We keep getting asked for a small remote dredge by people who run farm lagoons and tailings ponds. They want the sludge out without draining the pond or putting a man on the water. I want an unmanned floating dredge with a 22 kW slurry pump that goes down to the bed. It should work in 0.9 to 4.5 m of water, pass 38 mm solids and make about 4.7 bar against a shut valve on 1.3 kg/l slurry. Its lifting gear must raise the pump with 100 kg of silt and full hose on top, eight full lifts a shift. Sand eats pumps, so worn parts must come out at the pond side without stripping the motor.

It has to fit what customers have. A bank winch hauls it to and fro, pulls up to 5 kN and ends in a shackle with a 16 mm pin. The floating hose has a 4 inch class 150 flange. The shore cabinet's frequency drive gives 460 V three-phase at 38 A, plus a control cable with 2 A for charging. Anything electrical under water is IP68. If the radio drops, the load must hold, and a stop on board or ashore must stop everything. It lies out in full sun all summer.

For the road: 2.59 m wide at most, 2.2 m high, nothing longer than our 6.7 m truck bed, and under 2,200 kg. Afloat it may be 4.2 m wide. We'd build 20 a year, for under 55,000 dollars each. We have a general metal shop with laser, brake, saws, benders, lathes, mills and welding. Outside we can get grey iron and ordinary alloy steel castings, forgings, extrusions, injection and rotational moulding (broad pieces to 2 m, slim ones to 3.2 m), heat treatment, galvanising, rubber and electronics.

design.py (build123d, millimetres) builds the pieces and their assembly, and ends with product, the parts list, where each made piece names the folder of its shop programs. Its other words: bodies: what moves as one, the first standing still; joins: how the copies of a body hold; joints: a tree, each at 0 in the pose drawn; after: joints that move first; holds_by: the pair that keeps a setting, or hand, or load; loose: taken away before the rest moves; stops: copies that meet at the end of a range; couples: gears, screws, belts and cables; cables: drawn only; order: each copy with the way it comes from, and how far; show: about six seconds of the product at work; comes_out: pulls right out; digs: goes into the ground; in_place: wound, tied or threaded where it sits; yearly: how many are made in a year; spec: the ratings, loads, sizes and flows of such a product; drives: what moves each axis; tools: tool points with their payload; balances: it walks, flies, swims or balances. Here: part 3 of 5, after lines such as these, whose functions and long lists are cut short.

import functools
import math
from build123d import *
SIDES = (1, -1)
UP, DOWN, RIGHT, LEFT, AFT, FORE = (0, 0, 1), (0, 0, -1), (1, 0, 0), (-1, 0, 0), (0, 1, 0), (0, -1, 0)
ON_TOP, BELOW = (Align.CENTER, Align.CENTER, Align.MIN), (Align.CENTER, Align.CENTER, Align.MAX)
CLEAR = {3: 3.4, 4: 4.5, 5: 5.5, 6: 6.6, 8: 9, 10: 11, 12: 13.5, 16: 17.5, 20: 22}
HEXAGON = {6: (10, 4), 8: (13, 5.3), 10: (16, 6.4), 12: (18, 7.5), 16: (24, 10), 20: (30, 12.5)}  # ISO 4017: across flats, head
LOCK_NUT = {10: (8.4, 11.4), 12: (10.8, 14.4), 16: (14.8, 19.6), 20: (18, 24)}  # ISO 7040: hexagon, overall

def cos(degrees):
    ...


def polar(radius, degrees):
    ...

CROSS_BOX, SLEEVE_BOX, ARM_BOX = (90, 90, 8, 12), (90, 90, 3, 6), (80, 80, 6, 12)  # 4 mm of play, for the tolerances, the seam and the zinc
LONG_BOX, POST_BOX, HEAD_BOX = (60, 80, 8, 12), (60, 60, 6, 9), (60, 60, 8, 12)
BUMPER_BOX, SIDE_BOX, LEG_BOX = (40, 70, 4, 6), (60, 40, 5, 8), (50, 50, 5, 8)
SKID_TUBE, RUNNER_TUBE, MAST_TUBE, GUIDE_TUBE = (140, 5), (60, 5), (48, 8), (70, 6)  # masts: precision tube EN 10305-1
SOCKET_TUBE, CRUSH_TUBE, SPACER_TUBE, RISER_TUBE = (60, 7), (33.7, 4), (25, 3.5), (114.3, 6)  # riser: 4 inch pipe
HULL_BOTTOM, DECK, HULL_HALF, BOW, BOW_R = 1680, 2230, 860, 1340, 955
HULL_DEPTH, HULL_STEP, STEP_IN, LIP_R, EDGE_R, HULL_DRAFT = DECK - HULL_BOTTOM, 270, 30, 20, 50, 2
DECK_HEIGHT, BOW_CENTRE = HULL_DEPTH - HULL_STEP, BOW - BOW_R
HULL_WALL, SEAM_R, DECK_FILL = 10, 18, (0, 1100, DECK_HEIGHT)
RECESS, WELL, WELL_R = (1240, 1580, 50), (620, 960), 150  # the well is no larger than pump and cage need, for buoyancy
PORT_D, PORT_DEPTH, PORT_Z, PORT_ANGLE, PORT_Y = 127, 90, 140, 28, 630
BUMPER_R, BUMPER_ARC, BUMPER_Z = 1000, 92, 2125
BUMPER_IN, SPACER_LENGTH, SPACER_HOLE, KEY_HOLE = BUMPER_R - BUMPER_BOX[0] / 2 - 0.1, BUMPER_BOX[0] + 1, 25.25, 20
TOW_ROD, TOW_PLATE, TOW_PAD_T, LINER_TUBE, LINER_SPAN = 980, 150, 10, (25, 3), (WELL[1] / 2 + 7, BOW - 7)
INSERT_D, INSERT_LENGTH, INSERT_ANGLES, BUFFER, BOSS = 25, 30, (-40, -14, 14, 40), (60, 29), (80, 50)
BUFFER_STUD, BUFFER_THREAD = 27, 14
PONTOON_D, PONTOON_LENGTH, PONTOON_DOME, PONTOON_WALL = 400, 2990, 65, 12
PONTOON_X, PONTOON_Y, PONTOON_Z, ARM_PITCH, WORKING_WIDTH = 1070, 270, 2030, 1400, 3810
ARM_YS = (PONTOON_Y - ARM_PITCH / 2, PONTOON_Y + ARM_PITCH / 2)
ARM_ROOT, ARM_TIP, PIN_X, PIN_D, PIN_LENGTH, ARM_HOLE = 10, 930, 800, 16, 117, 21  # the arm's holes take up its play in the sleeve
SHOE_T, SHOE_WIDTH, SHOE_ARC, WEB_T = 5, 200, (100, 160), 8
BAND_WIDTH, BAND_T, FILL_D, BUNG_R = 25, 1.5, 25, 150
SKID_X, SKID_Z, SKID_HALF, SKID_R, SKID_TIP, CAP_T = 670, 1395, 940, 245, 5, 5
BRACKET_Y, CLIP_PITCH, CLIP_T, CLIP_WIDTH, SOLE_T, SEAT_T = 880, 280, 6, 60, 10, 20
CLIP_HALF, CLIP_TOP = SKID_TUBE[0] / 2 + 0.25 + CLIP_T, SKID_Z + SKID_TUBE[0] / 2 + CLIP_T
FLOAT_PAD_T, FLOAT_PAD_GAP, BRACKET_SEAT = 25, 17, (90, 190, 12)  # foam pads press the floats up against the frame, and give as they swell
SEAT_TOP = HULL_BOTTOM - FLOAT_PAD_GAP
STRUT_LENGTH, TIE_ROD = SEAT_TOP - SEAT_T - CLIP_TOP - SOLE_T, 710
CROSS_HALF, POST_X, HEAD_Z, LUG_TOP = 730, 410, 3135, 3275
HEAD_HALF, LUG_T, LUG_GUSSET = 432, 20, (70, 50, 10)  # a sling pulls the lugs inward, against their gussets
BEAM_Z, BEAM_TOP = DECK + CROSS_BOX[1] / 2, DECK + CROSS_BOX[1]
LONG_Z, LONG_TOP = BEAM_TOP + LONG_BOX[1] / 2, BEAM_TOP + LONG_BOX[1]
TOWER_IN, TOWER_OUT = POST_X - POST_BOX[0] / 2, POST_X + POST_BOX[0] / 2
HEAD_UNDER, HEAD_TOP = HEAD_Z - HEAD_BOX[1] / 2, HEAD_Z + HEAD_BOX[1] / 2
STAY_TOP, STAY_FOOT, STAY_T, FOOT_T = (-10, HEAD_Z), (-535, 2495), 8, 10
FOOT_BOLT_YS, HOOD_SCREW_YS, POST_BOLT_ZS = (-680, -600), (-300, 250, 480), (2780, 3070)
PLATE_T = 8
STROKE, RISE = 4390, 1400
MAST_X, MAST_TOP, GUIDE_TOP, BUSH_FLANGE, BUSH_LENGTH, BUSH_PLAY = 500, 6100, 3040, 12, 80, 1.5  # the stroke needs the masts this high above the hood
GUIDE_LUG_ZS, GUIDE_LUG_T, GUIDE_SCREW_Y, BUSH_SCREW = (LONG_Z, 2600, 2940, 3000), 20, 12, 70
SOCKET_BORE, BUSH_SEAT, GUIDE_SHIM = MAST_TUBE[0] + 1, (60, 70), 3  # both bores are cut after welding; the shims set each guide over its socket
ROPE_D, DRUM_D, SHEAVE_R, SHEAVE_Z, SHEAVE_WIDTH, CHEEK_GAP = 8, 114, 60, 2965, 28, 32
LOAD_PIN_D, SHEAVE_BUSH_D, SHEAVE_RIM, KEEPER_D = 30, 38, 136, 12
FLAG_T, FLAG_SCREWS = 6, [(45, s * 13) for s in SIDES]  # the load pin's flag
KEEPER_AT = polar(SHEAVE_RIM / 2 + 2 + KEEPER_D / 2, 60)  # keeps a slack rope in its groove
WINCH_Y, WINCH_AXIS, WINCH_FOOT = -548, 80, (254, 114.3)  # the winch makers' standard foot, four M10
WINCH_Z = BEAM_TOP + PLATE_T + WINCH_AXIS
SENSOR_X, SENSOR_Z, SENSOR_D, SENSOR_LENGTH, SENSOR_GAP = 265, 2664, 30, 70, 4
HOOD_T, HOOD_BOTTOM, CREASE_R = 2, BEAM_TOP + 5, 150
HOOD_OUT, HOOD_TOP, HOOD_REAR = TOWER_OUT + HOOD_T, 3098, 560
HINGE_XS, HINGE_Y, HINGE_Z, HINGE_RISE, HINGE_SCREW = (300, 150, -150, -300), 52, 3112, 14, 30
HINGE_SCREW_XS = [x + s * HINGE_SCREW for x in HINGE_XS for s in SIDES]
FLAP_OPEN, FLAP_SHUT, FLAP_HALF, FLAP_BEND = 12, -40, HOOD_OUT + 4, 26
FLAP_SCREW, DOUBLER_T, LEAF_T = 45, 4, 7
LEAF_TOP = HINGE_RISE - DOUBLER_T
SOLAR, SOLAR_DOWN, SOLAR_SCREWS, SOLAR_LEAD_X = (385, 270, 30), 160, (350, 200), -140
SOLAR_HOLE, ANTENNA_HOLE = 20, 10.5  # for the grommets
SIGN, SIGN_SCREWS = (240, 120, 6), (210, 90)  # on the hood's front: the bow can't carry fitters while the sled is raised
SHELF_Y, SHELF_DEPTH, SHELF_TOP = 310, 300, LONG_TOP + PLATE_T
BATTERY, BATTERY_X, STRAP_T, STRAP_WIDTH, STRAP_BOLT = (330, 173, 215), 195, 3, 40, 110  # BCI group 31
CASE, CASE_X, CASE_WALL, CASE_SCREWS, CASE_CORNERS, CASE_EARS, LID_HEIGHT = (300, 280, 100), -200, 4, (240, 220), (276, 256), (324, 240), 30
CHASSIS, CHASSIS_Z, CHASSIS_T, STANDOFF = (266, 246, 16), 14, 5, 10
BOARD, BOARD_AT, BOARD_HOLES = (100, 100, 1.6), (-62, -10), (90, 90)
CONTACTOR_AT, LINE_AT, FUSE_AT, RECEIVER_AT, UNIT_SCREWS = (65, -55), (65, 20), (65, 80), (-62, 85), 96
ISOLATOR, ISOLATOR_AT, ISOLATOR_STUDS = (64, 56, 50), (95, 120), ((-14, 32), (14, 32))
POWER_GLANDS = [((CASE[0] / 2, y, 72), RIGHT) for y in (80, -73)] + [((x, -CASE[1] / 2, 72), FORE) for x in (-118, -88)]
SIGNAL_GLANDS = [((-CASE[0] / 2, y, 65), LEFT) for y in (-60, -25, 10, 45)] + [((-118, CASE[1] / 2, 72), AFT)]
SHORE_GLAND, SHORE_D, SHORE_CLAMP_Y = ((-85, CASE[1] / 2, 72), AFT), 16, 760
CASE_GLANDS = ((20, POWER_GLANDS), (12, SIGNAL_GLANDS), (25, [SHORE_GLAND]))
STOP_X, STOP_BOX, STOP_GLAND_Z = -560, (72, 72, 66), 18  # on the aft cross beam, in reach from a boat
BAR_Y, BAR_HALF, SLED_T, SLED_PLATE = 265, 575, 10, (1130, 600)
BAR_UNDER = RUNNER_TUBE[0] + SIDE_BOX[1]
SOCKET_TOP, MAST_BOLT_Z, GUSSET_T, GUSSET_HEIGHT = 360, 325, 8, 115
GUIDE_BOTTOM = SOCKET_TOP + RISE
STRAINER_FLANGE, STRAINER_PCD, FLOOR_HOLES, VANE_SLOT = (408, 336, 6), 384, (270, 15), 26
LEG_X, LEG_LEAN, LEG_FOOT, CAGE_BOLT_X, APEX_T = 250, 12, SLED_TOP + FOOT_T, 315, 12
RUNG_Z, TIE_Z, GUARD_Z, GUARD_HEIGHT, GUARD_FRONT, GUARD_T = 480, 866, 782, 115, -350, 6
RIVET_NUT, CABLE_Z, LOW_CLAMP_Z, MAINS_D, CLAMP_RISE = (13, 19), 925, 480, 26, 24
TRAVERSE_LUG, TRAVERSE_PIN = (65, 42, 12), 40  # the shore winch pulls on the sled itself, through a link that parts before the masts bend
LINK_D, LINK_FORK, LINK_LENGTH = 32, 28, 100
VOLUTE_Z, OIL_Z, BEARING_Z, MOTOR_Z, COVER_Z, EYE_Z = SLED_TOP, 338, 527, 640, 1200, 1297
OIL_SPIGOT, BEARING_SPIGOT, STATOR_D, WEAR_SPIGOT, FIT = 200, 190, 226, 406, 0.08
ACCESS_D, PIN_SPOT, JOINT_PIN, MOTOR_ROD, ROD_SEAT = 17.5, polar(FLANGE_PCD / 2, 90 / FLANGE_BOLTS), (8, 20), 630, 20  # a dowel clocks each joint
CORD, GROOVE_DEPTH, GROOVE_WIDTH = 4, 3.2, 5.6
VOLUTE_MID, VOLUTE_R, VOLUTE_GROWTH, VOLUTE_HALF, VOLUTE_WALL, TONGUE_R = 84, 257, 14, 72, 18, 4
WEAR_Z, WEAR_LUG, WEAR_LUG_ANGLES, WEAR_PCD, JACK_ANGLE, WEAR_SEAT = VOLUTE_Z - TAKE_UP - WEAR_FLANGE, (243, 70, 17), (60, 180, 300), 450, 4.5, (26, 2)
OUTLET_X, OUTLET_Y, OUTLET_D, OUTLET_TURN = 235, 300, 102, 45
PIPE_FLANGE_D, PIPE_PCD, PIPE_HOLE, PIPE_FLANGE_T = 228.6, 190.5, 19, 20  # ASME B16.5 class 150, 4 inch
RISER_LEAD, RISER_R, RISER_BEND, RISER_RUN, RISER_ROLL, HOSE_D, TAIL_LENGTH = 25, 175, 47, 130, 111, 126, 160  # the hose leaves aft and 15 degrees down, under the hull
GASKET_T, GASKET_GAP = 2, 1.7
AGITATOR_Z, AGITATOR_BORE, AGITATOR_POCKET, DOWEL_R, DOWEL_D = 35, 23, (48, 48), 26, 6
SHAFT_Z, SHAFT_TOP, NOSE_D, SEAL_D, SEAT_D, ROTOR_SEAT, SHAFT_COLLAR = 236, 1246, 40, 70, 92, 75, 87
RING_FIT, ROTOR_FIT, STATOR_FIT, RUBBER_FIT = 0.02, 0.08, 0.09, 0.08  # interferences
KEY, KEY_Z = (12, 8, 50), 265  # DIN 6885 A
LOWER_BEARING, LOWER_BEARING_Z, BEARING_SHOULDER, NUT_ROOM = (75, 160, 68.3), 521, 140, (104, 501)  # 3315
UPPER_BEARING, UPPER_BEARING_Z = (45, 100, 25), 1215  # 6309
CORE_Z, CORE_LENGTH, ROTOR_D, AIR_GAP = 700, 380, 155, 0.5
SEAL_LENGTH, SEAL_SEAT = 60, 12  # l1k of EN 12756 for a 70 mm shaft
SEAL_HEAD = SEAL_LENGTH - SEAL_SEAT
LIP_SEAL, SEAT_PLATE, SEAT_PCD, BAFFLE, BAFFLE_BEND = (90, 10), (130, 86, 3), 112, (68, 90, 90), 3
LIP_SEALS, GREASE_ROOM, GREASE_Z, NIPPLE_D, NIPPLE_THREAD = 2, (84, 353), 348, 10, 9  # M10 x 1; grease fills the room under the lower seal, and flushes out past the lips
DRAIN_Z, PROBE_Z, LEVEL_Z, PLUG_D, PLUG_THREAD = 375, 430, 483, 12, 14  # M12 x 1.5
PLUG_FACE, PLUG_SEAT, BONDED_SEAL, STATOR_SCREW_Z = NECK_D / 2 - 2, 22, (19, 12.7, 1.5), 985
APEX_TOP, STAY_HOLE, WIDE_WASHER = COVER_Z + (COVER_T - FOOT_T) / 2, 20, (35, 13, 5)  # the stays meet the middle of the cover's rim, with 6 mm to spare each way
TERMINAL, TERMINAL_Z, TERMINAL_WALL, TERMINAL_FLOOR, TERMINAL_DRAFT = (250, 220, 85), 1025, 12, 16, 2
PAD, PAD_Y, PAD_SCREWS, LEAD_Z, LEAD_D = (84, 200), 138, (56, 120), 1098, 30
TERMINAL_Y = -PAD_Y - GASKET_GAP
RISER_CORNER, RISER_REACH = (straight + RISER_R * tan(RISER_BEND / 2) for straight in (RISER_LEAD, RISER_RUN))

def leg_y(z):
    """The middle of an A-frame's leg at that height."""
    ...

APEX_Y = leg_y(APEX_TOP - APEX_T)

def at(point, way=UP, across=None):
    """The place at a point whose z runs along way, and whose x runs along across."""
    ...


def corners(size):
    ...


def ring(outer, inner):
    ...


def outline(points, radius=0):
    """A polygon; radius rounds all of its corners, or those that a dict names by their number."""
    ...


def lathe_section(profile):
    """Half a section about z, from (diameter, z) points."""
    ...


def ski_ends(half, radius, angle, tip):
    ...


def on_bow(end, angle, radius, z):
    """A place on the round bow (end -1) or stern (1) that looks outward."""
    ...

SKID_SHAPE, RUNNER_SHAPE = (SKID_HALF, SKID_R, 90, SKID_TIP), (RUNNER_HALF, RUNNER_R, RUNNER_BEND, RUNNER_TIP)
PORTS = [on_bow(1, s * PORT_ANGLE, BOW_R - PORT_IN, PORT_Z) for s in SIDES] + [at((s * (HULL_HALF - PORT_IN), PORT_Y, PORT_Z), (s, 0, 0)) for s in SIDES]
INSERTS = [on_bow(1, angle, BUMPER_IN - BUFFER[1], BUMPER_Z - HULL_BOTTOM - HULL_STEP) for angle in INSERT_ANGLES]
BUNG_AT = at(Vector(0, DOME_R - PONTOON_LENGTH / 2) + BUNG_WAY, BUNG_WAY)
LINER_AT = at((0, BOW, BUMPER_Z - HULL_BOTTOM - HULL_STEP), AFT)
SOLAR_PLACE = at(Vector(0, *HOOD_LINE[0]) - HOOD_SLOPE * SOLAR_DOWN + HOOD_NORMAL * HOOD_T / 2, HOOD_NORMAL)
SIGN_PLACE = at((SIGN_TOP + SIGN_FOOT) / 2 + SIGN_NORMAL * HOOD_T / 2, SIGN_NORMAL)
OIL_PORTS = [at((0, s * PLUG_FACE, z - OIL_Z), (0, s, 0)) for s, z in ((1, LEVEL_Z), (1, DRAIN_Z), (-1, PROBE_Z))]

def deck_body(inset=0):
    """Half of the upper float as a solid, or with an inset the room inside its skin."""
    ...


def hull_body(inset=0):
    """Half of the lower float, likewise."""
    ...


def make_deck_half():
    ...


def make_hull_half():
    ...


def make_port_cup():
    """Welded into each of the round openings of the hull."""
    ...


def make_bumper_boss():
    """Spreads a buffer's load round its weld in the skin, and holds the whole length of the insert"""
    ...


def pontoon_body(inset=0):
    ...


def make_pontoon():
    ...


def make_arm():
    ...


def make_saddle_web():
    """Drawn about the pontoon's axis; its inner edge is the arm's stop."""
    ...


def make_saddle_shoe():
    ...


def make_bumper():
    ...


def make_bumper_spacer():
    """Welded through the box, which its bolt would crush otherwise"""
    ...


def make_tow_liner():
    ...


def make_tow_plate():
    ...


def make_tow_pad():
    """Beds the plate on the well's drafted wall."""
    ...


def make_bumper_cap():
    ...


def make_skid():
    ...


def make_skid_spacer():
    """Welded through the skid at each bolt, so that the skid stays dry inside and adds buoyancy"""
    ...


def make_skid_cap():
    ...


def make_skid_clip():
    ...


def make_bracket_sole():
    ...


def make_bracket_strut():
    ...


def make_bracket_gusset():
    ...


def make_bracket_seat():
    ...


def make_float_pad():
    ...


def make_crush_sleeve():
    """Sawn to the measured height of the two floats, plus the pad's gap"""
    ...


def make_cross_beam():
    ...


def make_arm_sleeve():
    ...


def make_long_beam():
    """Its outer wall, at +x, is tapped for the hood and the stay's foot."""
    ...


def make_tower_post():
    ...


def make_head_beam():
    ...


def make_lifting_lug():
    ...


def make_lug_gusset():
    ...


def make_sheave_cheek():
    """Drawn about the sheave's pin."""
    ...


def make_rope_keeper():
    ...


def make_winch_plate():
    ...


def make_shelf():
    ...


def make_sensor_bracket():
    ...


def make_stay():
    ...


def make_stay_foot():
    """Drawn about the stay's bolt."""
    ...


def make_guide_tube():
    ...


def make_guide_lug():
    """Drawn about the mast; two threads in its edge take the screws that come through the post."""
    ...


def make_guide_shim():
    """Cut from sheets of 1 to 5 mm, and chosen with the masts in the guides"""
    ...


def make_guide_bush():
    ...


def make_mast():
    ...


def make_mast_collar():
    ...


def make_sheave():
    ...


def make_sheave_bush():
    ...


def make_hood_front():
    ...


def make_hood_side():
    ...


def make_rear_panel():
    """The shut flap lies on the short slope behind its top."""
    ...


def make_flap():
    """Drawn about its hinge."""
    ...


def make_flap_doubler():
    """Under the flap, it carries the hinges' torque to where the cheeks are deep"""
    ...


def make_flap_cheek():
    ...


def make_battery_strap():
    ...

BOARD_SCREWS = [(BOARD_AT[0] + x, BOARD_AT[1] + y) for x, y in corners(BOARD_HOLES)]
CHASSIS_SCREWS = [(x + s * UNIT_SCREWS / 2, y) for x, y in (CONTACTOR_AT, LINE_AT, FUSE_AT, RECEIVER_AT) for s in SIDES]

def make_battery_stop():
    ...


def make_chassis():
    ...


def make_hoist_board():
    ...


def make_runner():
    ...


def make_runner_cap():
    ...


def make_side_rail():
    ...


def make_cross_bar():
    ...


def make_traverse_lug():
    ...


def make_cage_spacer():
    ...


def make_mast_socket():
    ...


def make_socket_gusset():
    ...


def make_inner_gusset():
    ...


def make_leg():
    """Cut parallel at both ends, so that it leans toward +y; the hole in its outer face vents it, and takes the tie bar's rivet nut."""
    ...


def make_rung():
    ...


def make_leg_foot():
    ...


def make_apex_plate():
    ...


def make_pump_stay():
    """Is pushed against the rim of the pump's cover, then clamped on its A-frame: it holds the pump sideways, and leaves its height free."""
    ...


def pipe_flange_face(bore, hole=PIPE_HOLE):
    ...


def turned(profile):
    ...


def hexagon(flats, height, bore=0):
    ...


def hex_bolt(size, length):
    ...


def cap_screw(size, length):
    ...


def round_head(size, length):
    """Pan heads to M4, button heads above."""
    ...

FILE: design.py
@functools.cache
def lock_nut(size):
    flats, (height, overall) = HEXAGON[size][0], LOCK_NUT[size]
    with BuildPart() as nut:
        add(hexagon(flats, height))
        with Locations((0, 0, height)):
            Cone(0.47 * flats, 0.4 * flats, overall - height, align=ON_TOP)
        Hole(size / 2)
    return nut.part


def sleeve(outer, bore, height):
    return turned([(bore, 0), (outer, 0), (outer, height), (bore, height)])


def bearing_rings(bore, outer, width):
    middle = (bore + outer) / 2
    return sleeve(middle - 0.1, bore, width), sleeve(outer, middle + 0.1, width)


def o_ring(bore):
    with BuildPart() as cord:
        Torus((bore + CORD) / 2, CORD / 2)
    return cord.part


def circlip(groove):
    with BuildPart() as clip:
        with BuildSketch():
            add(ring(groove + 9, groove))
            with Locations((groove / 2, 0)):
                Rectangle(20, 5, mode=Mode.SUBTRACT)
        extrude(amount=1.75)
    return clip.part


def grommet(hole, wall, lead):
    """In a wall that lies under z = 0."""
    return turned([(lead, 2), (hole + 5, 2), (hole + 5, 0), (hole, 0), (hole, -wall), (hole + 3, -wall), (hole - 1, -wall - 3), (lead, -wall - 3)])


def cable_clamp(cable):
    """On its weld plate at x = 0; the cable passes along y."""
    with BuildPart() as clamp:
        Box(2 * CLAMP_RISE - 3, 30, 59, align=(Align.MIN, Align.CENTER, Align.CENTER))
        with Locations((CLAMP_RISE, 0)):
            Cylinder(cable / 2, 30, rotation=(90, 0, 0), mode=Mode.SUBTRACT)
        with Locations(*[at((2 * CLAMP_RISE - 3, 0, s * 20), RIGHT) for s in SIDES]):
            add(hexagon(*HEXAGON[6]))
    return clamp.part


def dowel(diameter, length):
    lead = diameter / 10
    return turned([(0, 0), (diameter - 2 * lead, 0), (diameter, lead), (diameter, length - lead), (diameter - 2 * lead, length), (0, length)])


def screw_plug():
    """DIN 908 M12 x 1.5."""
    with BuildPart() as plug:
        Cylinder(17 / 2, 3, align=ON_TOP)
        Cylinder(PLUG_D / 2, 12, align=BELOW)
        add(Pos(0, 0, -4) * hexagon(6, 7), mode=Mode.SUBTRACT)
    return plug.part


def grease_nipple():
    """DIN 71412 A, M10 x 1."""
    with BuildPart() as nipple:
        revolve(lathe_section([(0, -5.5), (NIPPLE_D, -5.5), (NIPPLE_D, 0), (7, 0), (7, 3), (4.5, 5.5), (6.5, 7.5), (6.5, 8.5), (4, 10.5), (0, 10.5)]), Axis.Z)
        add(hexagon(11, 3))
    return nipple.part


def breakaway_link():
    """About the bolt in its fork, which lies along y; the eye at +z takes the 16 mm shackle of the shore's cable. Its two halves and their shear pin are drawn as one"""
    with BuildPart() as link:
        revolve(lathe_section([(0, -14), (LINK_D - 8, -14), (LINK_D, -10), (LINK_D, LINK_LENGTH + 14), (LINK_D - 8, LINK_LENGTH + 18), (0, LINK_LENGTH + 18)]), Axis.Z)
        Box(LINK_D, TRAVERSE_LUG[2] + 1, 2 * (TRAVERSE_LUG[0] - TRAVERSE_PIN + 6), mode=Mode.SUBTRACT)
        for width, z in ((LINK_FORK, 0), (18, LINK_LENGTH)):
            with Locations(*[(0, s * (width + LINK_D) / 2, z) for s in SIDES]):
                Box(LINK_D, LINK_D, 50, mode=Mode.SUBTRACT)
        for diameter, z in ((10.2, 0), (17, LINK_LENGTH)):
            with Locations(at((0, 0, z), AFT)):
                Hole(diameter / 2)
    return link.part


def lead_seal():
    """A rubber bush that grips each of the motor's three leads."""
    free = LEAD_D + 3
    with BuildPart() as seal:
        revolve(lathe_section([(0, 0), (LEAD_D - 1, 0), (free, 3), (free, TERMINAL_FLOOR), (0, TERMINAL_FLOOR)]), Axis.Z)
        with Locations(*[(x / 3, 0) for x, _ in BLOCK_STUDS[:3]]):
            Hole(6 / 2)
    return seal.part


def load_pin():
    """Its flag bears on z = 0, and its lead leaves the head along z."""
    diameter, length = LOAD_PIN_D - 0.05, CHEEK_GAP + 2 * FOOT_T + 4
    with BuildPart() as pin:
        revolve(lathe_section([(0, -length), (diameter - 4, -length), (diameter, 2 - length), (diameter, 0), (36, 0), (36, 30), (0, 30)]), Axis.Z)
        extrude(outline([(-24, -24), (57, -24), (57, 24), (-24, 24)], 8), FLAG_T)
        with Locations(*FLAG_SCREWS):
            Hole(CLEAR[8] / 2)
    return pin.part


def stop_box():
    """Box and lid are drawn as one"""
    with BuildPart() as box:
        add(eared_unit(STOP_BOX))
        with Locations((0, 0, CASE_WALL)):
            Box(*[size - 2 * CASE_WALL for size in STOP_BOX], align=ON_TOP, mode=Mode.SUBTRACT)
        for diameter, place in ((22, Pos(0, 0, STOP_BOX[2])), (12, at((0, -STOP_BOX[1] / 2, STOP_GLAND_Z), FORE))):
            with Locations(place):
                Hole(diameter / 2, CASE_WALL + 1)
    return box.part


def eye_nut(size, bore, outer):
    """DIN 582; the eye stands in the plane of x and z."""
    with BuildPart() as nut:
        Cone(bore / 2, bore / 2 - 4, (outer - bore) / 2 - 3, align=ON_TOP)
        with Locations((0, 0, outer / 2 + 1)):
            Torus((outer + bore) / 4, (outer - bore) / 4, rotation=(90, 0, 0))
        Hole(size / 2, bore / 2)
    return nut.part


def swing_bolt():
    """DIN 444 M16 x 60, about its eye, which lies along y."""
    with BuildPart() as bolt:
        Cylinder(8, 60, align=BELOW)
        Cylinder(16, 17, rotation=(90, 0, 0))
        Cylinder(8.1, 20, rotation=(90, 0, 0), mode=Mode.SUBTRACT)
    return bolt.part


def gland(thread, flats, cable, length):
    with BuildPart() as body:
        Cylinder(thread / 2, 10, align=BELOW)
        add(hexagon(flats, 0.7 * length))
        Cylinder(flats / 2 - 2, length, align=ON_TOP)
        Hole(cable / 2)
    return body.part


def band_clamp():
    """Round the pontoon and over the saddle's shoe, with its T-bolt buckle on the shoe."""
    radius, (high, low) = PONTOON_D / 2, SHOE_ARC
    lift = math.degrees(math.acos(radius / (radius + SHOE_T))) + 1
    with BuildPart() as band:
        with BuildSketch():
            for grow, mode in ((BAND_T, Mode.ADD), (0, Mode.SUBTRACT)):
                with BuildLine():
                    ThreePointArc(polar(radius + grow, low + lift), polar(radius + grow, -50), polar(radius + grow, high - lift))
                    ThreePointArc(polar(radius + SHOE_T + grow, high), polar(radius + SHOE_T + grow, 130), polar(radius + SHOE_T + grow, low))
                    for end, s in ((high, -1), (low, 1)):
                        Line(polar(radius + SHOE_T + grow, end), polar(radius + grow, end + s * lift))
                make_face(mode=mode)
            with PolarLocations(radius + SHOE_T + 7.5, 1, 125):
                Rectangle(14, 50)
        extrude(amount=BAND_WIDTH / 2, both=True)
    return band.part


def filling(room, *fittings):
    """The foam in a float, less the room of its fittings: places, diameter and depth."""
    with BuildPart() as foam:
        add(room)
        for places, diameter, depth in fittings:
            with Locations(*places):
                Hole(diameter / 2 + 0.5, depth)
    return foam.part


def hose_tail():
    """A flanged nipple with the hose's crimped ferrule on it."""
    with BuildPart() as tail:
        extrude(pipe_flange_face(OUTLET_D), PIPE_FLANGE_T)
        revolve(lathe_section([(OUTLET_D, 0), (RISER_TUBE[0], 0), (RISER_TUBE[0], 50), (HOSE_D + 6, 50), (HOSE_D + 6, TAIL_LENGTH), (OUTLET_D, TAIL_LENGTH)]), Axis.Z)
    return tail.part


def lock_pin():
    """Its balls, which spring out beyond the sleeve, are left out"""
    with BuildPart() as pin:
        revolve(lathe_section([(0, -PIN_LENGTH), (PIN_D - 4, -PIN_LENGTH), (PIN_D, 3 - PIN_LENGTH), (PIN_D, 0), (28, 0), (28, 8), (0, 8)]), Axis.Z)
        with Locations((0, 0, 15)):
            Box(60, 12, 14)
    return pin.part


def winch_body():
    """About the drum's axis: motor at -x, gear and brake at +x."""
    with BuildPart() as winch:
        for s in SIDES:
            extrude(Plane.YZ.offset(s * WINCH_FOOT[0] / 2) * outline([(-76, -WINCH_AXIS), (76, -WINCH_AXIS), (76, 76), (-76, 76)], {2: 40, 3: 14}), 15, both=True)
        for x, diameter, length in ((-237, 114, 190), (207, 134, 130)):
            with Locations((x, 0, 0)):
                Cylinder(diameter / 2, length, rotation=(0, 90, 0))
        with Locations((0, -62, 62)):
            Cylinder(7, WINCH_FOOT[0], rotation=(0, 90, 0))
        with Locations(*[(x, 0, 50) for x in WINCH_STUDS]):
            Cylinder(5, 24, align=ON_TOP)
        Cylinder(20.05, WINCH_FOOT[0] + 20, rotation=(0, 90, 0), mode=Mode.SUBTRACT)
        with Locations(*[(x, y, -WINCH_AXIS) for x, y in corners(WINCH_FOOT)]):
            Hole(10 / 2, 22)
    return winch.part


WINCH_STUDS = (-315, -285)


def winch_drum():
    half = [(0, 136), (40, 136), (40, 111.5), (154, 111.5), (154, 106), (DRUM_D, 106)]
    return turned([(d, -z) for d, z in half] + half[::-1])


def rope_socket():
    """An open swage socket, about its pin, which lies along y."""
    with BuildPart() as socket:
        extrude(Plane.XZ * outline([(-19, -19), (19, -19), (19, 48), (-19, 48)], {0: 18, 1: 18}), 19, both=True)
        with Locations((0, 0, 5)):
            Box(40, 18, 50, mode=Mode.SUBTRACT)
        with Locations((0, 0, 48)):
            Cylinder(9, 62, align=ON_TOP)
        Cylinder(8.25, 40, rotation=(90, 0, 0), mode=Mode.SUBTRACT)
    return socket.part

def hinge_fixed():
    """About its pin, with the leaf that lies under the head beam."""
    with BuildPart() as leaf:
        with Locations((0, -35, HEAD_UNDER - HINGE_Z)):
            Box(100, 70, 5, align=BELOW)
        Cylinder(12, 100, rotation=(0, 90, 0))
        Box(44.4, 30, 30, mode=Mode.SUBTRACT)
        Cylinder(6, 100, rotation=(0, 90, 0))
        with Locations(*[(s * HINGE_SCREW, -HINGE_Y) for s in SIDES]):
            Hole(CLEAR[6] / 2)
    return leaf.part


def hinge_moving():
    with BuildPart() as leaf:
        Cylinder(12, 44, rotation=(0, 90, 0))
        extrude(Plane.XY.offset(LEAF_TOP - LEAF_T) * outline([(-22, 0), (22, 0), (22, 20), (50, 20), (50, 65), (-50, 65), (-50, 20), (-22, 20)]), LEAF_T)
        Cylinder(6.02, 50, rotation=(0, 90, 0), mode=Mode.SUBTRACT)
        with Locations(*[(s * HINGE_SCREW, FLAP_SCREW) for s in SIDES]):
            Hole(6 / 2)
    return leaf.part


def solar_module():
    with BuildPart() as module:
        Box(*SOLAR, align=ON_TOP)
        with Locations((0, 0, SOLAR[2])):
            Box(SOLAR[0] - 24, SOLAR[1] - 24, 4, mode=Mode.SUBTRACT)
        Box(SOLAR[0] - 60, SOLAR[1] - 24, 40, mode=Mode.SUBTRACT)
        with Locations(*corners(SOLAR_SCREWS)):
            Hole(6 / 2, 12)
    return module.part


def hood_sign():
    """Its engraved words are left out."""
    with BuildPart() as sign:
        Box(*SIGN, align=ON_TOP)
        with Locations(*corners(SIGN_SCREWS)):
            Hole(4 / 2, 10)
    return sign.part


BATTERY_POSTS = [(-135, y) for y in (45, -45)]


def battery():
    with BuildPart() as block:
        Box(*BATTERY, align=ON_TOP)
        fillet(block.edges().filter_by(Axis.Z), 8)
        chamfer(block.edges().group_by(Axis.Z)[-1], 4)
        with Locations(*[(x, y, BATTERY[2]) for x, y in BATTERY_POSTS]):
            Cylinder(8, 18, align=ON_TOP)
    return block.part


def case_shell(height):
    with BuildPart() as shell:
        with BuildSketch():
            RectangleRounded(*CASE[:2], 12)
        extrude(amount=height)
        with BuildSketch(Plane.XY.offset(CASE_WALL)):
            RectangleRounded(CASE[0] - 2 * CASE_WALL, CASE[1] - 2 * CASE_WALL, 8)
            with Locations(*corners(CASE_CORNERS)):
                Circle(9, mode=Mode.SUBTRACT)
        extrude(amount=height, mode=Mode.SUBTRACT)
    return shell.part


def control_case():
    """It is screwed down by its ears, and the chassis stands on blind bosses, so no hole passes the seal."""
    with BuildPart() as case:
        add(case_shell(CASE[2]))
        with GridLocations(0, CASE_EARS[1], 1, 2):
            Box(CASE_EARS[0] + 24, 24, CASE_WALL, align=ON_TOP)
        with Locations(*corners(CASE_EARS)):
            Hole(CLEAR[6] / 2)
        with Locations(*[(x, y, CHASSIS_Z) for x, y in corners(CASE_SCREWS)]):
            Cylinder(6, CHASSIS_Z, align=BELOW)
            Hole(4 / 2, 10)
        with Locations(*[(x, y, CASE[2]) for x, y in corners(CASE_CORNERS)]):
            Hole(6 / 2, 18)
        for thread, glands in CASE_GLANDS:
            with Locations(*[at(*g) for g in glands]):
                Hole(thread / 2, CASE_WALL + 1)
    return case.part


def case_lid():
    """Open toward +z."""
    with BuildPart() as lid:
        add(case_shell(LID_HEIGHT))
        with Locations(*corners(CASE_CORNERS)):
            Hole(CLEAR[6] / 2)
    return lid.part


def eared_unit(size, studs=()):
    """A block with an ear at each end for an M4 screw, and its terminals on top."""
    with BuildPart() as unit:
        Box(*size, align=ON_TOP)
        Box(UNIT_SCREWS + 12, 16, 3, align=ON_TOP)
        with GridLocations(UNIT_SCREWS, 0, 2, 1):
            Hole(CLEAR[4] / 2)
        for x, y in studs:
            with Locations((x, y, size[2])):
                Cylinder(4, 12, align=ON_TOP)
    return unit.part


def isolator():
    """Its studs stand out of the end at -x."""
    with BuildPart() as switch:
        add(eared_unit(ISOLATOR))
        with Locations((0, 0, ISOLATOR[2])):
            Cylinder(22, 6, align=ON_TOP)
            Box(12, 44, 24, align=ON_TOP)
        with Locations(*[at((-ISOLATOR[0] / 2, y, z), LEFT) for y, z in ISOLATOR_STUDS]):
            Cylinder(4, 12, align=ON_TOP)
    return switch.part


CONTACTOR, LINE_CONTACTOR, FUSE, RECEIVER, TERMINAL_BLOCK = (80, 64, 46), (80, 40, 52), (80, 30, 22), (76, 32, 16), (80, 56, 20)
CONTACTOR_STUDS, FUSE_STUDS, BLOCK_STUDS = corners((50, 36)), [(25, 0), (-25, 0)], [(x, y) for y in (14, -14) for x in (-26, 0, 26)]


def feather_key():
    with BuildPart() as key:
        with BuildSketch():
            SlotOverall(KEY[2], KEY[0])
        extrude(amount=KEY[1])
    return key.part


def stator():
    """Laminated core, with an end winding at each end."""
    bore = ROTOR_D + 2 * AIR_GAP
    end = [(bore, 0), (bore + 6, 0), (bore + 6, -42), (bore + 14, -50), (186, -50), (194, -42), (194, 0), (STATOR_D + STATOR_FIT, 0)]
    return turned(end + [(d, CORE_LENGTH - z) for d, z in end[::-1]])


def cage_rotor():
    end = [(ROTOR_SEAT, 0), (110, 0), (110, -18), (ROTOR_D - 6, -18), (ROTOR_D - 6, 0), (ROTOR_D, 0)]
    return turned(end + [(d, CORE_LENGTH - z) for d, z in end[::-1]])


# ---- Places

HEAD_AT, CASE_AT = Pos(0, 0, HEAD_Z), Pos(CASE_X, SHELF_Y, SHELF_TOP)
CHASSIS_AT = CASE_AT * Pos(0, 0, CHASSIS_Z + CHASSIS_T)
FLAP_AT = Pos(0, HINGE_Y, HINGE_Z) * Rot(FLAP_OPEN, 0, 0)
VOLUTE_AT = Pos(0, 0, VOLUTE_Z + VOLUTE_MID) * Rot(0, 0, OUTLET_TURN)
RISER_AT = VOLUTE_AT * Pos(OUTLET_X, OUTLET_Y + GASKET_GAP)
ELBOW_AT = RISER_AT * Rot(0, RISER_ROLL, 0)
DISCHARGE_AT = ELBOW_AT * Pos(0, RISER_CORNER) * Rot(RISER_BEND, 0, 0) * at((0, RISER_REACH, 0), AFT)
STRAINER_AT, SWITCH_AT = Pos(0, 0, WEAR_Z - STRAINER_FLANGE[2]), Pos(0, SHELF_Y, SHELF_TOP) * Pos(ISOLATOR_AT)
LINKS = [at((0, s * (BAR_Y + POST_BOX[0] / 2 + TRAVERSE_PIN), BAR_UNDER + POST_BOX[1] / 2), (0, s, 0), UP) for s in SIDES]
TERMINAL_AT = at((0, TERMINAL_Y, TERMINAL_Z), FORE)
HALF_TURNS = [Rot(0, 0, 0), Rot(0, 0, 180)]
HULLS, DECKS = ([turn * Pos(0, 0, z) for turn in HALF_TURNS] for z in (HULL_BOTTOM, HULL_BOTTOM + HULL_STEP))
CUPS, BUMPER_BOLTS = [half * port for half in HULLS for port in PORTS], [half * insert for half in DECKS for insert in INSERTS]
BRACKETS = [Pos(s * SKID_X, 0) * turn * Pos(0, BRACKET_Y) for s in SIDES for turn in HALF_TURNS]
ARMS = [Pos(0, y) * turn for turn in HALF_TURNS for y in ARM_YS]
SADDLES = [arm * at((PONTOON_X, 0, PONTOON_Z), FORE) for arm in ARMS]
BUMPERS = [Pos(0, end * BOW_CENTRE, BUMPER_Z) * Rot(0, 0, 90 * end) for end in SIDES]
CLIPS = [(s, end * y) for s in SIDES for end in SIDES for y in (BRACKET_Y, BRACKET_Y - CLIP_PITCH)]
PONTOON_ATS = [Pos(s * PONTOON_X, PONTOON_Y, PONTOON_Z) * Rot(0, 90 - 90 * s, 0) for s in SIDES]
FILLS = [place * BUNG_AT for place in PONTOON_ATS] + [half * Pos(DECK_FILL) for half in DECKS]
TOW_EYES = [on_bow(end, 0, BUMPER_IN, BUMPER_Z) for end in SIDES]
TOW_PADS = [at((0, end * LINER_SPAN[0], BUMPER_Z), (0, -end, 0)) for end in SIDES]
PINS = [at((s * PIN_X, y + end * SLEEVE_BOX[0] / 2, BEAM_Z), (0, end, 0)) for s in SIDES for y, end in zip(ARM_YS, (-1, 1))]
PLUGS = [Pos(0, 0, OIL_Z) * port for port in OIL_PORTS]
LOAD_PIN_AT, STOP_AT = at((-CHEEK_GAP / 2 - FOOT_T, -SHEAVE_R, SHEAVE_Z), LEFT), Pos(STOP_X, BRACKET_Y, BEAM_TOP)
JOINT_PINS = [Pos(*PIN_SPOT, z - JOINT_PIN[1] / 2) for z in (OIL_Z, BEARING_Z, MOTOR_Z)]
TIE_RODS = corners((2 * SKID_X, 2 * BRACKET_Y))
CAGE_BOLTS = corners((2 * CAGE_BOLT_X, 2 * BAR_Y))
LEGS = {(s, end): Pos(s * LEG_X, 0) * Rot(0, 0, 90 + 90 * end) * Pos(0, -BAR_Y, LEG_FOOT) * Rot(-LEG_LEAN, 0, 0) for s in SIDES for end in SIDES}
TIE_AT = Pos(0, -BAR_Y, LEG_FOOT) * Rot(-LEG_LEAN, 0, 0) * at((0, -LEG_BOX[1] / 2, (TIE_Z - LEG_FOOT) / cos(LEG_LEAN)), FORE)
STAY_WAY = Vector(0, *STAY_TOP) - Vector(0, *STAY_FOOT)
STAY_MIDDLE = [(a + b) / 2 for a, b in zip(STAY_TOP, STAY_FOOT)]
STAY_X = HEAD_HALF + LUG_T
APEX_BOLTS = corners((2 * LEG_X, 2 * APEX_Y))
ROPE_PIN_Z = EYE_Z + 30
SENSOR_TIP = APEX_TOP + FOOT_T + RISE + SENSOR_GAP
BOLT_SEAT = AGITATOR_Z + AGITATOR_POCKET[1]
CLAMP_X = LEG_BOX[0] / 2 - LEG_X
LOW_CLAMP_AT = LEGS[-1, 1] * at((0, -LEG_BOX[1] / 2, (LOW_CLAMP_Z - LEG_FOOT) / cos(LEG_LEAN)), RIGHT, FORE)
CABLE_CLAMPS = [Pos(CLAMP_X, end * leg_y(CABLE_Z), CABLE_Z) for end in SIDES] + [LOW_CLAMP_AT]


def side_plate(s, x, thickness, y=0, z=0):
    """A plate that stands in the plane of y and z, on side s, with its inner face at x."""
    return at((s * x - thickness * (s < 0), y, z), RIGHT)


def centred_plate(thickness, way):
    """A plate that stands upright through the origin, with its x along way."""
    normal = Vector(way).cross(Vector(UP))
    return at(normal * -thickness / 2, normal, way)


if __name__ == "__main__":
    hull_half, hull_foam = make_hull_half(), filling(hull_body(HULL_WALL + 2), (PORTS, PORT_D, PORT_DEPTH))
    deck_half, deck_foam = make_deck_half(), filling(deck_body(HULL_WALL + 0.5), (INSERTS, *BOSS), ([LINER_AT], LINER_TUBE[0], BOW - WELL[1] / 2))
    port_cup, pontoon, arm, saddle_web, saddle_shoe = make_port_cup(), make_pontoon(), make_arm(), make_saddle_web(), make_saddle_shoe()
    bumper, bumper_cap, skid, skid_cap, skid_clip = make_bumper(), make_bumper_cap(), make_skid(), make_skid_cap(), make_skid_clip()
    sole, strut, bracket_gusset, seat, crush_sleeve = make_bracket_sole(), make_bracket_strut(), make_bracket_gusset(), make_bracket_seat(), make_crush_sleeve()
    cross_beam, arm_sleeve, long_beam, post, lug, cheek = make_cross_beam(), make_arm_sleeve(), make_long_beam(), make_tower_post(), make_lifting_lug(), make_sheave_cheek()
    float_pad, stay, stay_foot, hood_side, flap_cheek = make_float_pad(), make_stay(), make_stay_foot(), make_hood_side(), make_flap_cheek()
    guide_tube, guide_lug, guide_bush, mast, collar = make_guide_tube(), make_guide_lug(), make_guide_bush(), make_mast(), make_mast_collar()
    runner, runner_cap, side_rail, cross_bar, socket = make_runner(), make_runner_cap(), make_side_rail(), make_cross_bar(), make_mast_socket()
    socket_gusset, inner_gusset, leg, rung, leg_foot, apex, pump_stay = make_socket_gusset(), make_inner_gusset(), make_leg(), make_rung(), make_leg_foot(), make_apex_plate(), make_pump_stay()
    battery_stop, band, pin, fixed_leaf, moving_leaf = make_battery_stop(), band_clamp(), lock_pin(), hinge_fixed(), hinge_moving()
    spacer, boss, insert = make_bumper_spacer(), make_bumper_boss(), Pos(0, 0, -INSERT_LENGTH) * sleeve(INSERT_D + RUBBER_FIT, 12, INSERT_LENGTH)
    buffer = turned([(0, -BUFFER_STUD), (12, -BUFFER_STUD), (12, 0), (BUFFER[0], 0), BUFFER, (12, BUFFER[1]), (12, BUFFER[1] - BUFFER_THREAD), (0, BUFFER[1] - BUFFER_THREAD)])
    blank = turned([(0, -6), (KEY_HOLE - 1, -6), (KEY_HOLE + RUBBER_FIT, -5), (KEY_HOLE + RUBBER_FIT, 0), (23, 0), (22, 1.5), (0, 1.5)])
    liner, tow_pad, tow_plate, tow_rod = make_tow_liner(), make_tow_pad(), make_tow_plate(), turned([(0, 0), (16, 0), (16, -TOW_ROD), (0, -TOW_ROD)])
    rear_panel, skid_spacer, cage_spacer, clamp, bonded_seal = make_rear_panel(), make_skid_spacer(), make_cage_spacer(), cable_clamp(MAINS_D), sleeve(*BONDED_SEAL)
    lug_gusset, guide_shim, traverse_lug, link, wide_washer = make_lug_gusset(), make_guide_shim(), make_traverse_lug(), breakaway_link(), sleeve(*WIDE_WASHER)
    oil_plug, joint_pin, motor_rod = screw_plug(), dowel(*JOINT_PIN), turned([(0, 0), (10, 0), (10, -MOTOR_ROD), (0, -MOTOR_ROD)])
    rivet_nut = turned([(10, 0), (RIVET_NUT[0] + RUBBER_FIT, 0), (RIVET_NUT[0] + RUBBER_FIT, -RIVET_NUT[1]), (10, -RIVET_NUT[1])])
    mast_bore = MAST_TUBE[0] - 2 * MAST_TUBE[1] + RUBBER_FIT
    mast_cap = turned([(0, -20), (mast_bore - 2, -20), (mast_bore, -19), (mast_bore, 0), (MAST_TUBE[0], 0), (MAST_TUBE[0] - 2, 5), (0, 5)])
    tow_eye, tie_rod, washer = eye_nut(16, 35, 63), turned([(0, 0), (20, 0), (20, -TIE_ROD), (0, -TIE_ROD)]), sleeve(37, 21, 3)
    power_gland, signal_gland, standoff, sensor_nut = gland(20, 24, 11, 26), gland(12, 15, 6.5, 20), sleeve(4.2, 3, STANDOFF), hexagon(36, 5, SENSOR_D)
    seal_seat = sleeve(SEAT_D + RUBBER_FIT, SEAL_D + 2, SEAL_SEAT)
    seal_head = turned([(SEAL_D - RUBBER_FIT, 4), (SEAL_D + 3, 4), (SEAL_D + 3, 0), (SEAT_PLATE[1] - 2, 0), (SEAT_PLATE[1] - 2, 6), (SEAT_D, 8), (SEAT_D, SEAL_HEAD), (SEAL_D - RUBBER_FIT, SEAL_HEAD)])
    lip_seal = turned([(SEAL_D + 4, 0), (LIP_SEAL[0] + RUBBER_FIT, 0), (LIP_SEAL[0] + RUBBER_FIT, LIP_SEAL[1]), (SEAL_D + 4, LIP_SEAL[1]), (SEAL_D - RUBBER_FIT, 5)])
    lower_inner, lower_outer = bearing_rings(*LOWER_BEARING)
    upper_inner, upper_outer = bearing_rings(*UPPER_BEARING)
    motor_o_ring, fill_plug = o_ring(STATOR_D - 2 * GROOVE_DEPTH), turned([(0, -10), (FILL_D, -10), (FILL_D, 0), (38, 0), (36, 3), (0, 3)])

    assembly = Compound(children=[
        *[place * hull_half for place in HULLS],  # Hull half
        *[place * hull_foam for place in HULLS],  # Hull foam
        *[place * deck_half for place in DECKS],  # Deck half
        *[place * deck_foam for place in DECKS],  # Deck foam
        *[place * port_cup for place in CUPS],  # Port cup
        *[place * boss for place in BUMPER_BOLTS],  # Bumper boss
        *[place * insert for place in BUMPER_BOLTS],  # Deck insert
        *[place * bumper for place in BUMPERS],  # Bumper
        *[place * Rot(0, 0, s * BUMPER_ARC / 2) * at((BUMPER_R, 0, 0), (0, s, 0)) * bumper_cap for place in BUMPERS for s in SIDES],  # Bumper cap
        *[place * spacer for place in TOW_EYES],  # Bumper spacer
        *[place * buffer for place in BUMPER_BOLTS],  # Bumper buffer
        *[place * Pos(0, 0, BUFFER[1] + BUMPER_BOX[2] + 0.1) * cap_screw(12, 16) for place in BUMPER_BOLTS],  # Bumper bolt
        *[place * Pos(0, 0, BUFFER[1] + BUMPER_BOX[0] + 0.1) * blank for place in BUMPER_BOLTS],  # Bumper blank
        *[place * Rot(180, 0, 0) * liner for place in TOW_PADS],  # Tow liner
        *[place * Pos(0, 0, SPACER_LENGTH + 15) * tow_rod for place in TOW_EYES],  # Tow rod
        *[place * tow_pad for place in TOW_PADS],  # Tow pad
        *[place * Pos(0, 0, TOW_PAD_T) * tow_plate for place in TOW_PADS],  # Tow plate
        *[place * Pos(0, 0, TOW_PAD_T + PLATE_T) * lock_nut(16) for place in TOW_PADS],  # Tow plate nut
        *[place * Pos(0, 0, SPACER_LENGTH) * Rot(0, 0, 90) * tow_eye for place in TOW_EYES],  # Tow eye
        *[place * Rot(180, 0, 0) * lock_nut(16) for place in TOW_EYES],  # Tow eye nut

        *[Pos(s * SKID_X, 0, SKID_Z) * skid for s in SIDES],  # Skid
        *[Pos(s * SKID_X, 0, SKID_Z) * end * skid_cap for s in SIDES for end in ski_ends(*SKID_SHAPE)],  # Skid cap
        *[at((s * SKID_X - CLIP_HALF + CLIP_T, y, SKID_Z), RIGHT) * skid_spacer for s, y in CLIPS],  # Skid spacer
        *[Pos(s * SKID_X, y, SKID_Z) * Rot(0, 0, 90) * skid_clip for s, y in CLIPS],  # Skid clip
        *[at((s * (SKID_X - CLIP_HALF), y, SKID_Z), (-s, 0, 0)) * hex_bolt(16, 180) for s, y in CLIPS],  # Skid bolt
        *[at((s * (SKID_X + CLIP_HALF), y, SKID_Z), (s, 0, 0)) * lock_nut(16) for s, y in CLIPS],  # Skid nut
        *[place * Pos(0, 0, CLIP_TOP) * sole for place in BRACKETS],  # Bracket sole
        *[place * Pos(0, 0, CLIP_TOP + SOLE_T) * strut for place in BRACKETS],  # Bracket strut
        *[place * Pos(0, -POST_BOX[1] / 2, CLIP_TOP + SOLE_T) * centred_plate(GUSSET_T, FORE) * bracket_gusset for place in BRACKETS],  # Bracket gusset
        *[place * Pos(0, 0, SEAT_TOP - SEAT_T) * seat for place in BRACKETS],  # Bracket seat
        *[place * Pos(0, 0, SEAT_TOP + (FLOAT_PAD_GAP - FLOAT_PAD_T) / 2) * float_pad for place in BRACKETS],  # Float pad
        *[Pos(x, y, SEAT_TOP) * crush_sleeve for x, y in TIE_RODS],  # Crush sleeve
        *[Pos(x, y, SEAT_TOP - SEAT_T + TIE_ROD) * tie_rod for x, y in TIE_RODS],  # Tie rod
        *[Pos(x, y, BEAM_TOP) * washer for x, y in TIE_RODS],  # Tie washer
        *[Pos(x, y, BEAM_TOP + 3) * lock_nut(20) for x, y in TIE_RODS],  # Tie nut

        *[Pos(0, s * BRACKET_Y, BEAM_Z) * cross_beam for s in SIDES],  # Cross beam
        *[Pos(0, y, BEAM_Z) * arm_sleeve for y in ARM_YS],  # Arm sleeve
        *[Pos(s * POST_X, 0, LONG_Z) * Rot(0, 90 - 90 * s, 0) * long_beam for s in SIDES],  # Long beam
        *[turn * Pos(POST_X, 0, LONG_TOP) * post for turn in HALF_TURNS],  # Tower post
        HEAD_AT * make_head_beam(),  # Head beam-1
        *[side_plate(s, HEAD_HALF, LUG_T, 0, HEAD_Z) * lug for s in SIDES],  # Lifting lug
        *[Pos(s * HEAD_HALF, 0, HEAD_TOP) * centred_plate(LUG_GUSSET[2], (-s, 0, 0)) * lug_gusset for s in SIDES],  # Lug gusset
        *[side_plate(s, CHEEK_GAP / 2, FOOT_T, -SHEAVE_R, SHEAVE_Z) * cheek for s in SIDES],  # Sheave cheek
        at((0, KEEPER_AT[0] - SHEAVE_R, KEEPER_AT[1] + SHEAVE_Z), RIGHT) * make_rope_keeper(),  # Rope keeper-1
        Pos(0, WINCH_Y, BEAM_TOP) * make_winch_plate(),  # Winch plate-1
        Pos(0, SHELF_Y, LONG_TOP) * make_shelf(),  # Shelf-1
        *[Pos(BATTERY_X, 0) * side_plate(s, BATTERY[0] / 2 + 0.2, PLATE_T, SHELF_Y, SHELF_TOP) * battery_stop for s in SIDES],  # Battery stop
        Pos(SENSOR_X, 0, SENSOR_Z) * make_sensor_bracket(),  # Sensor bracket-1
        Pos(-TOWER_IN, SHORE_CLAMP_Y, LONG_Z) * cable_clamp(SHORE_D),  # Shore clamp-1
        *[at((s * STAY_X - STAY_T * (s < 0), *STAY_MIDDLE), RIGHT, STAY_WAY) * stay for s in SIDES],  # Stay
        *[side_plate(s, HOOD_OUT, FOOT_T, *STAY_FOOT) * stay_foot for s in SIDES],  # Stay foot
        *[at((s * (STAY_X + STAY_T), *end), (s, 0, 0)) * hex_bolt(10, 20) for s in SIDES for end in (STAY_TOP, STAY_FOOT)],  # Stay bolt
        *[at((s * STAY_X, y, LONG_Z), (s, 0, 0)) * hex_bolt(8, 20) for s in SIDES for y in FOOT_BOLT_YS],  # Foot bolt

        Pos(0, WINCH_Y, WINCH_Z) * winch_body(),  # Winch-1
        at((0, WINCH_Y, WINCH_Z), RIGHT) * winch_drum(),  # Winch drum-1
        *[at((x, WINCH_Y + y, BEAM_TOP), DOWN) * hex_bolt(10, 25) for x, y in corners(WINCH_FOOT)],  # Winch bolt
        at((-SHEAVE_WIDTH / 2, -SHEAVE_R, SHEAVE_Z), RIGHT) * make_sheave(),  # Sheave-1
        at((0.5 - CHEEK_GAP / 2, -SHEAVE_R, SHEAVE_Z), RIGHT) * make_sheave_bush(),  # Sheave bush-1
        LOAD_PIN_AT * load_pin(),  # Load pin-1
        *[LOAD_PIN_AT * Pos(x, y, FLAG_T) * cap_screw(8, 16) for x, y in FLAG_SCREWS],  # Flag screw
        *[Pos(s * MAST_X, 0, GUIDE_BOTTOM + BUSH_FLANGE) * guide_tube for s in SIDES],  # Guide tube
        *[turn * Pos(MAST_X, 0, z - GUIDE_LUG_T / 2) * guide_lug for turn in HALF_TURNS for z in GUIDE_LUG_ZS],  # Guide lug
        *[side_plate(s, TOWER_OUT, GUIDE_SHIM, 0, z) * guide_shim for s in SIDES for z in GUIDE_LUG_ZS],  # Guide shim
        *[at((s * TOWER_IN, y * GUIDE_SCREW_Y, z), (-s, 0, 0)) * cap_screw(10, 75) for s in SIDES for z in GUIDE_LUG_ZS for y in SIDES],  # Guide screw
        *[Pos(s * MAST_X, 0, z) * Rot(0, turn, 0) * guide_bush for s in SIDES for z, turn in ((GUIDE_BOTTOM, 0), (GUIDE_TOP, 180))],  # Guide bush
        *[at((s * MAST_X, GUIDE_TUBE[0] / 2, z), AFT) * round_head(6, 8) for s in SIDES for z in (GUIDE_BOTTOM + BUSH_SCREW, GUIDE_TOP - BUSH_SCREW)],  # Bush screw

        HEAD_AT * make_hood_front(),  # Hood front-1
        *[side_plate(s, TOWER_OUT, HOOD_T, 0, HEAD_Z) * hood_side for s in SIDES],  # Hood side
        *[side_plate(s, TOWER_OUT, HOOD_T, 0, HEAD_Z) * rear_panel for s in SIDES],  # Rear panel
        *[at((s * HOOD_OUT, y, LONG_Z), (s, 0, 0)) * round_head(6, 10) for s in SIDES for y in HOOD_SCREW_YS],  # Hood screw
        *[at((s * HOOD_OUT, y * GUIDE_SCREW_Y, z), (s, 0, 0)) * hex_bolt(6, 10) for s in SIDES for y in SIDES for z in POST_BOLT_ZS],  # Post bolt
        SOLAR_PLACE * Pos(SOLAR_LEAD_X, 0) * grommet(SOLAR_HOLE, HOOD_T, 5),  # Solar grommet-1
        SOLAR_PLACE * solar_module(),  # Solar module-1
        *[SOLAR_PLACE * at((x, y, -HOOD_T), DOWN) * round_head(6, 12) for x, y in corners(SOLAR_SCREWS)],  # Solar screw
        SIGN_PLACE * hood_sign(),  # Hood sign-1
        *[SIGN_PLACE * at((x, y, -HOOD_T), DOWN) * round_head(4, 8) for x, y in corners(SIGN_SCREWS)],  # Sign screw
        FLAP_AT * make_flap(),  # Flap-1
        *[FLAP_AT * side_plate(s, FLAP_HALF - HOOD_T, HOOD_T) * flap_cheek for s in SIDES],  # Flap cheek
        FLAP_AT * Pos(0, 0, LEAF_TOP) * make_flap_doubler(),  # Flap doubler-1
        *[Pos(x, HINGE_Y, HINGE_Z) * fixed_leaf for x in HINGE_XS],  # Hinge
        *[FLAP_AT * Pos(x, 0) * moving_leaf for x in HINGE_XS],  # Hinge leaf
        *[at((x, 0, HEAD_UNDER - 5), DOWN) * round_head(6, 12) for x in HINGE_SCREW_XS],  # Hinge screw
        *[FLAP_AT * Pos(x, FLAP_SCREW, HINGE_RISE + HOOD_T) * round_head(6, 12) for x in HINGE_SCREW_XS],  # Flap screw

        Pos(BATTERY_X, SHELF_Y, SHELF_TOP) * battery(),  # Battery-1
        Pos(BATTERY_X, SHELF_Y, SHELF_TOP) * make_battery_strap(),  # Battery strap-1
        *[Pos(BATTERY_X, SHELF_Y + s * STRAP_BOLT, SHELF_TOP + STRAP_T) * round_head(8, 12) for s in SIDES],  # Strap screw
        SWITCH_AT * isolator(),  # Battery isolator-1

        *[SWITCH_AT * Pos(s * UNIT_SCREWS / 2, 0, 3) * round_head(4, 12) for s in SIDES],  # Isolator screw
        CASE_AT * control_case(),  # Control box-1
        *[CASE_AT * Pos(x, y, CASE_WALL) * round_head(6, 12) for x, y in corners(CASE_EARS)],  # Box screw
        CASE_AT * at((0, 0, CASE[2] + LID_HEIGHT), DOWN) * case_lid(),  # Control box lid-1
        *[CASE_AT * Pos(x, y, CASE[2] + LID_HEIGHT) * cap_screw(6, 45) for x, y in corners(CASE_CORNERS)],  # Box lid screw
        STOP_AT * stop_box(),  # Stop box-1
        STOP_AT * Pos(0, 0, STOP_BOX[2]) * turned([(0, -40), (22, -40), (22, 0), (30, 0), (30, 18), (40, 20), (40, 28), (28, 34), (0, 34)]),  # Stop button-1
        STOP_AT * at((0, -STOP_BOX[1] / 2, STOP_GLAND_Z), FORE) * signal_gland,  # Stop gland-1
        *[STOP_AT * Pos(s * UNIT_SCREWS / 2, 0, 3) * round_head(4, 12) for s in SIDES],  # Stop box screw
        CASE_AT * Pos(0, 0, CHASSIS_Z) * make_chassis(),  # Chassis-1
        *[CHASSIS_AT * Pos(x, y) * round_head(4, 12) for x, y in corners(CASE_SCREWS)],  # Chassis screw
        *[CASE_AT * Pos(x, y, CHASSIS_Z) * standoff for x, y in BOARD_SCREWS],  # Standoff
        CASE_AT * Pos(*BOARD_AT, CHASSIS_Z + STANDOFF) * make_hoist_board(),  # Hoist board-1
        *[CASE_AT * Pos(x, y, CHASSIS_Z + STANDOFF + BOARD[2]) * round_head(3, 6) for x, y in BOARD_SCREWS],  # Board screw
        CHASSIS_AT * Pos(*CONTACTOR_AT) * eared_unit(CONTACTOR, CONTACTOR_STUDS),  # Contactor-1
        CHASSIS_AT * Pos(*LINE_AT) * eared_unit(LINE_CONTACTOR, FUSE_STUDS),  # Line contactor-1
        CHASSIS_AT * Pos(*FUSE_AT) * eared_unit(FUSE, FUSE_STUDS),  # Fuse-1
        CHASSIS_AT * Pos(*RECEIVER_AT) * eared_unit(RECEIVER),  # Receiver-1
        *[CHASSIS_AT * Pos(x, y, 3) * round_head(4, 8) for x, y in CHASSIS_SCREWS],  # Unit screw
        *[CASE_AT * at(*place) * power_gland for place in POWER_GLANDS],  # Power gland
        *[CASE_AT * at(*place) * signal_gland for place in SIGNAL_GLANDS],  # Signal gland
        CASE_AT * at(*SHORE_GLAND) * gland(25, 30, SHORE_D + 0.5, 30),  # Shore gland-1
        Pos(SENSOR_X, 0, SENSOR_TIP) * turned([(0, 0), (SENSOR_D, 0), (SENSOR_D, SENSOR_LENGTH), (0, SENSOR_LENGTH)]),  # Top limit sensor-1
        *[Pos(SENSOR_X, 0, z) * sensor_nut for z in (SENSOR_Z - 5, SENSOR_Z + CLIP_T)],  # Sensor nut
        Pos(0, 0, HEAD_TOP) * turned([(0, -12), (10, -12), (10, 0), (80, 0), (76, 16), (56, 24), (0, 26)]),  # Antenna-1
        at((0, 0, HEAD_UNDER), DOWN) * grommet(ANTENNA_HOLE, HEAD_BOX[2], 3),  # Antenna grommet-1

        *[place * pontoon for place in PONTOON_ATS],  # Pontoon
        *[place * pontoon_body(PONTOON_WALL + 0.4) for place in PONTOON_ATS],  # Pontoon foam
        *[place * fill_plug for place in FILLS],  # Fill plug
        *[place * Pos(0, 0, BEAM_Z) * arm for place in ARMS],  # Arm
        *[place * Pos(0, 0, z) * saddle_web for place in SADDLES for z in (ARM_BOX[0] / 2, -ARM_BOX[0] / 2 - WEB_T)],  # Saddle web
        *[place * Rot(0, 0, SHOE_ARC[0]) * saddle_shoe for place in SADDLES],  # Saddle shoe
        *[place * band for place in SADDLES],  # Band
        *[place * pin for place in PINS],  # Lock pin
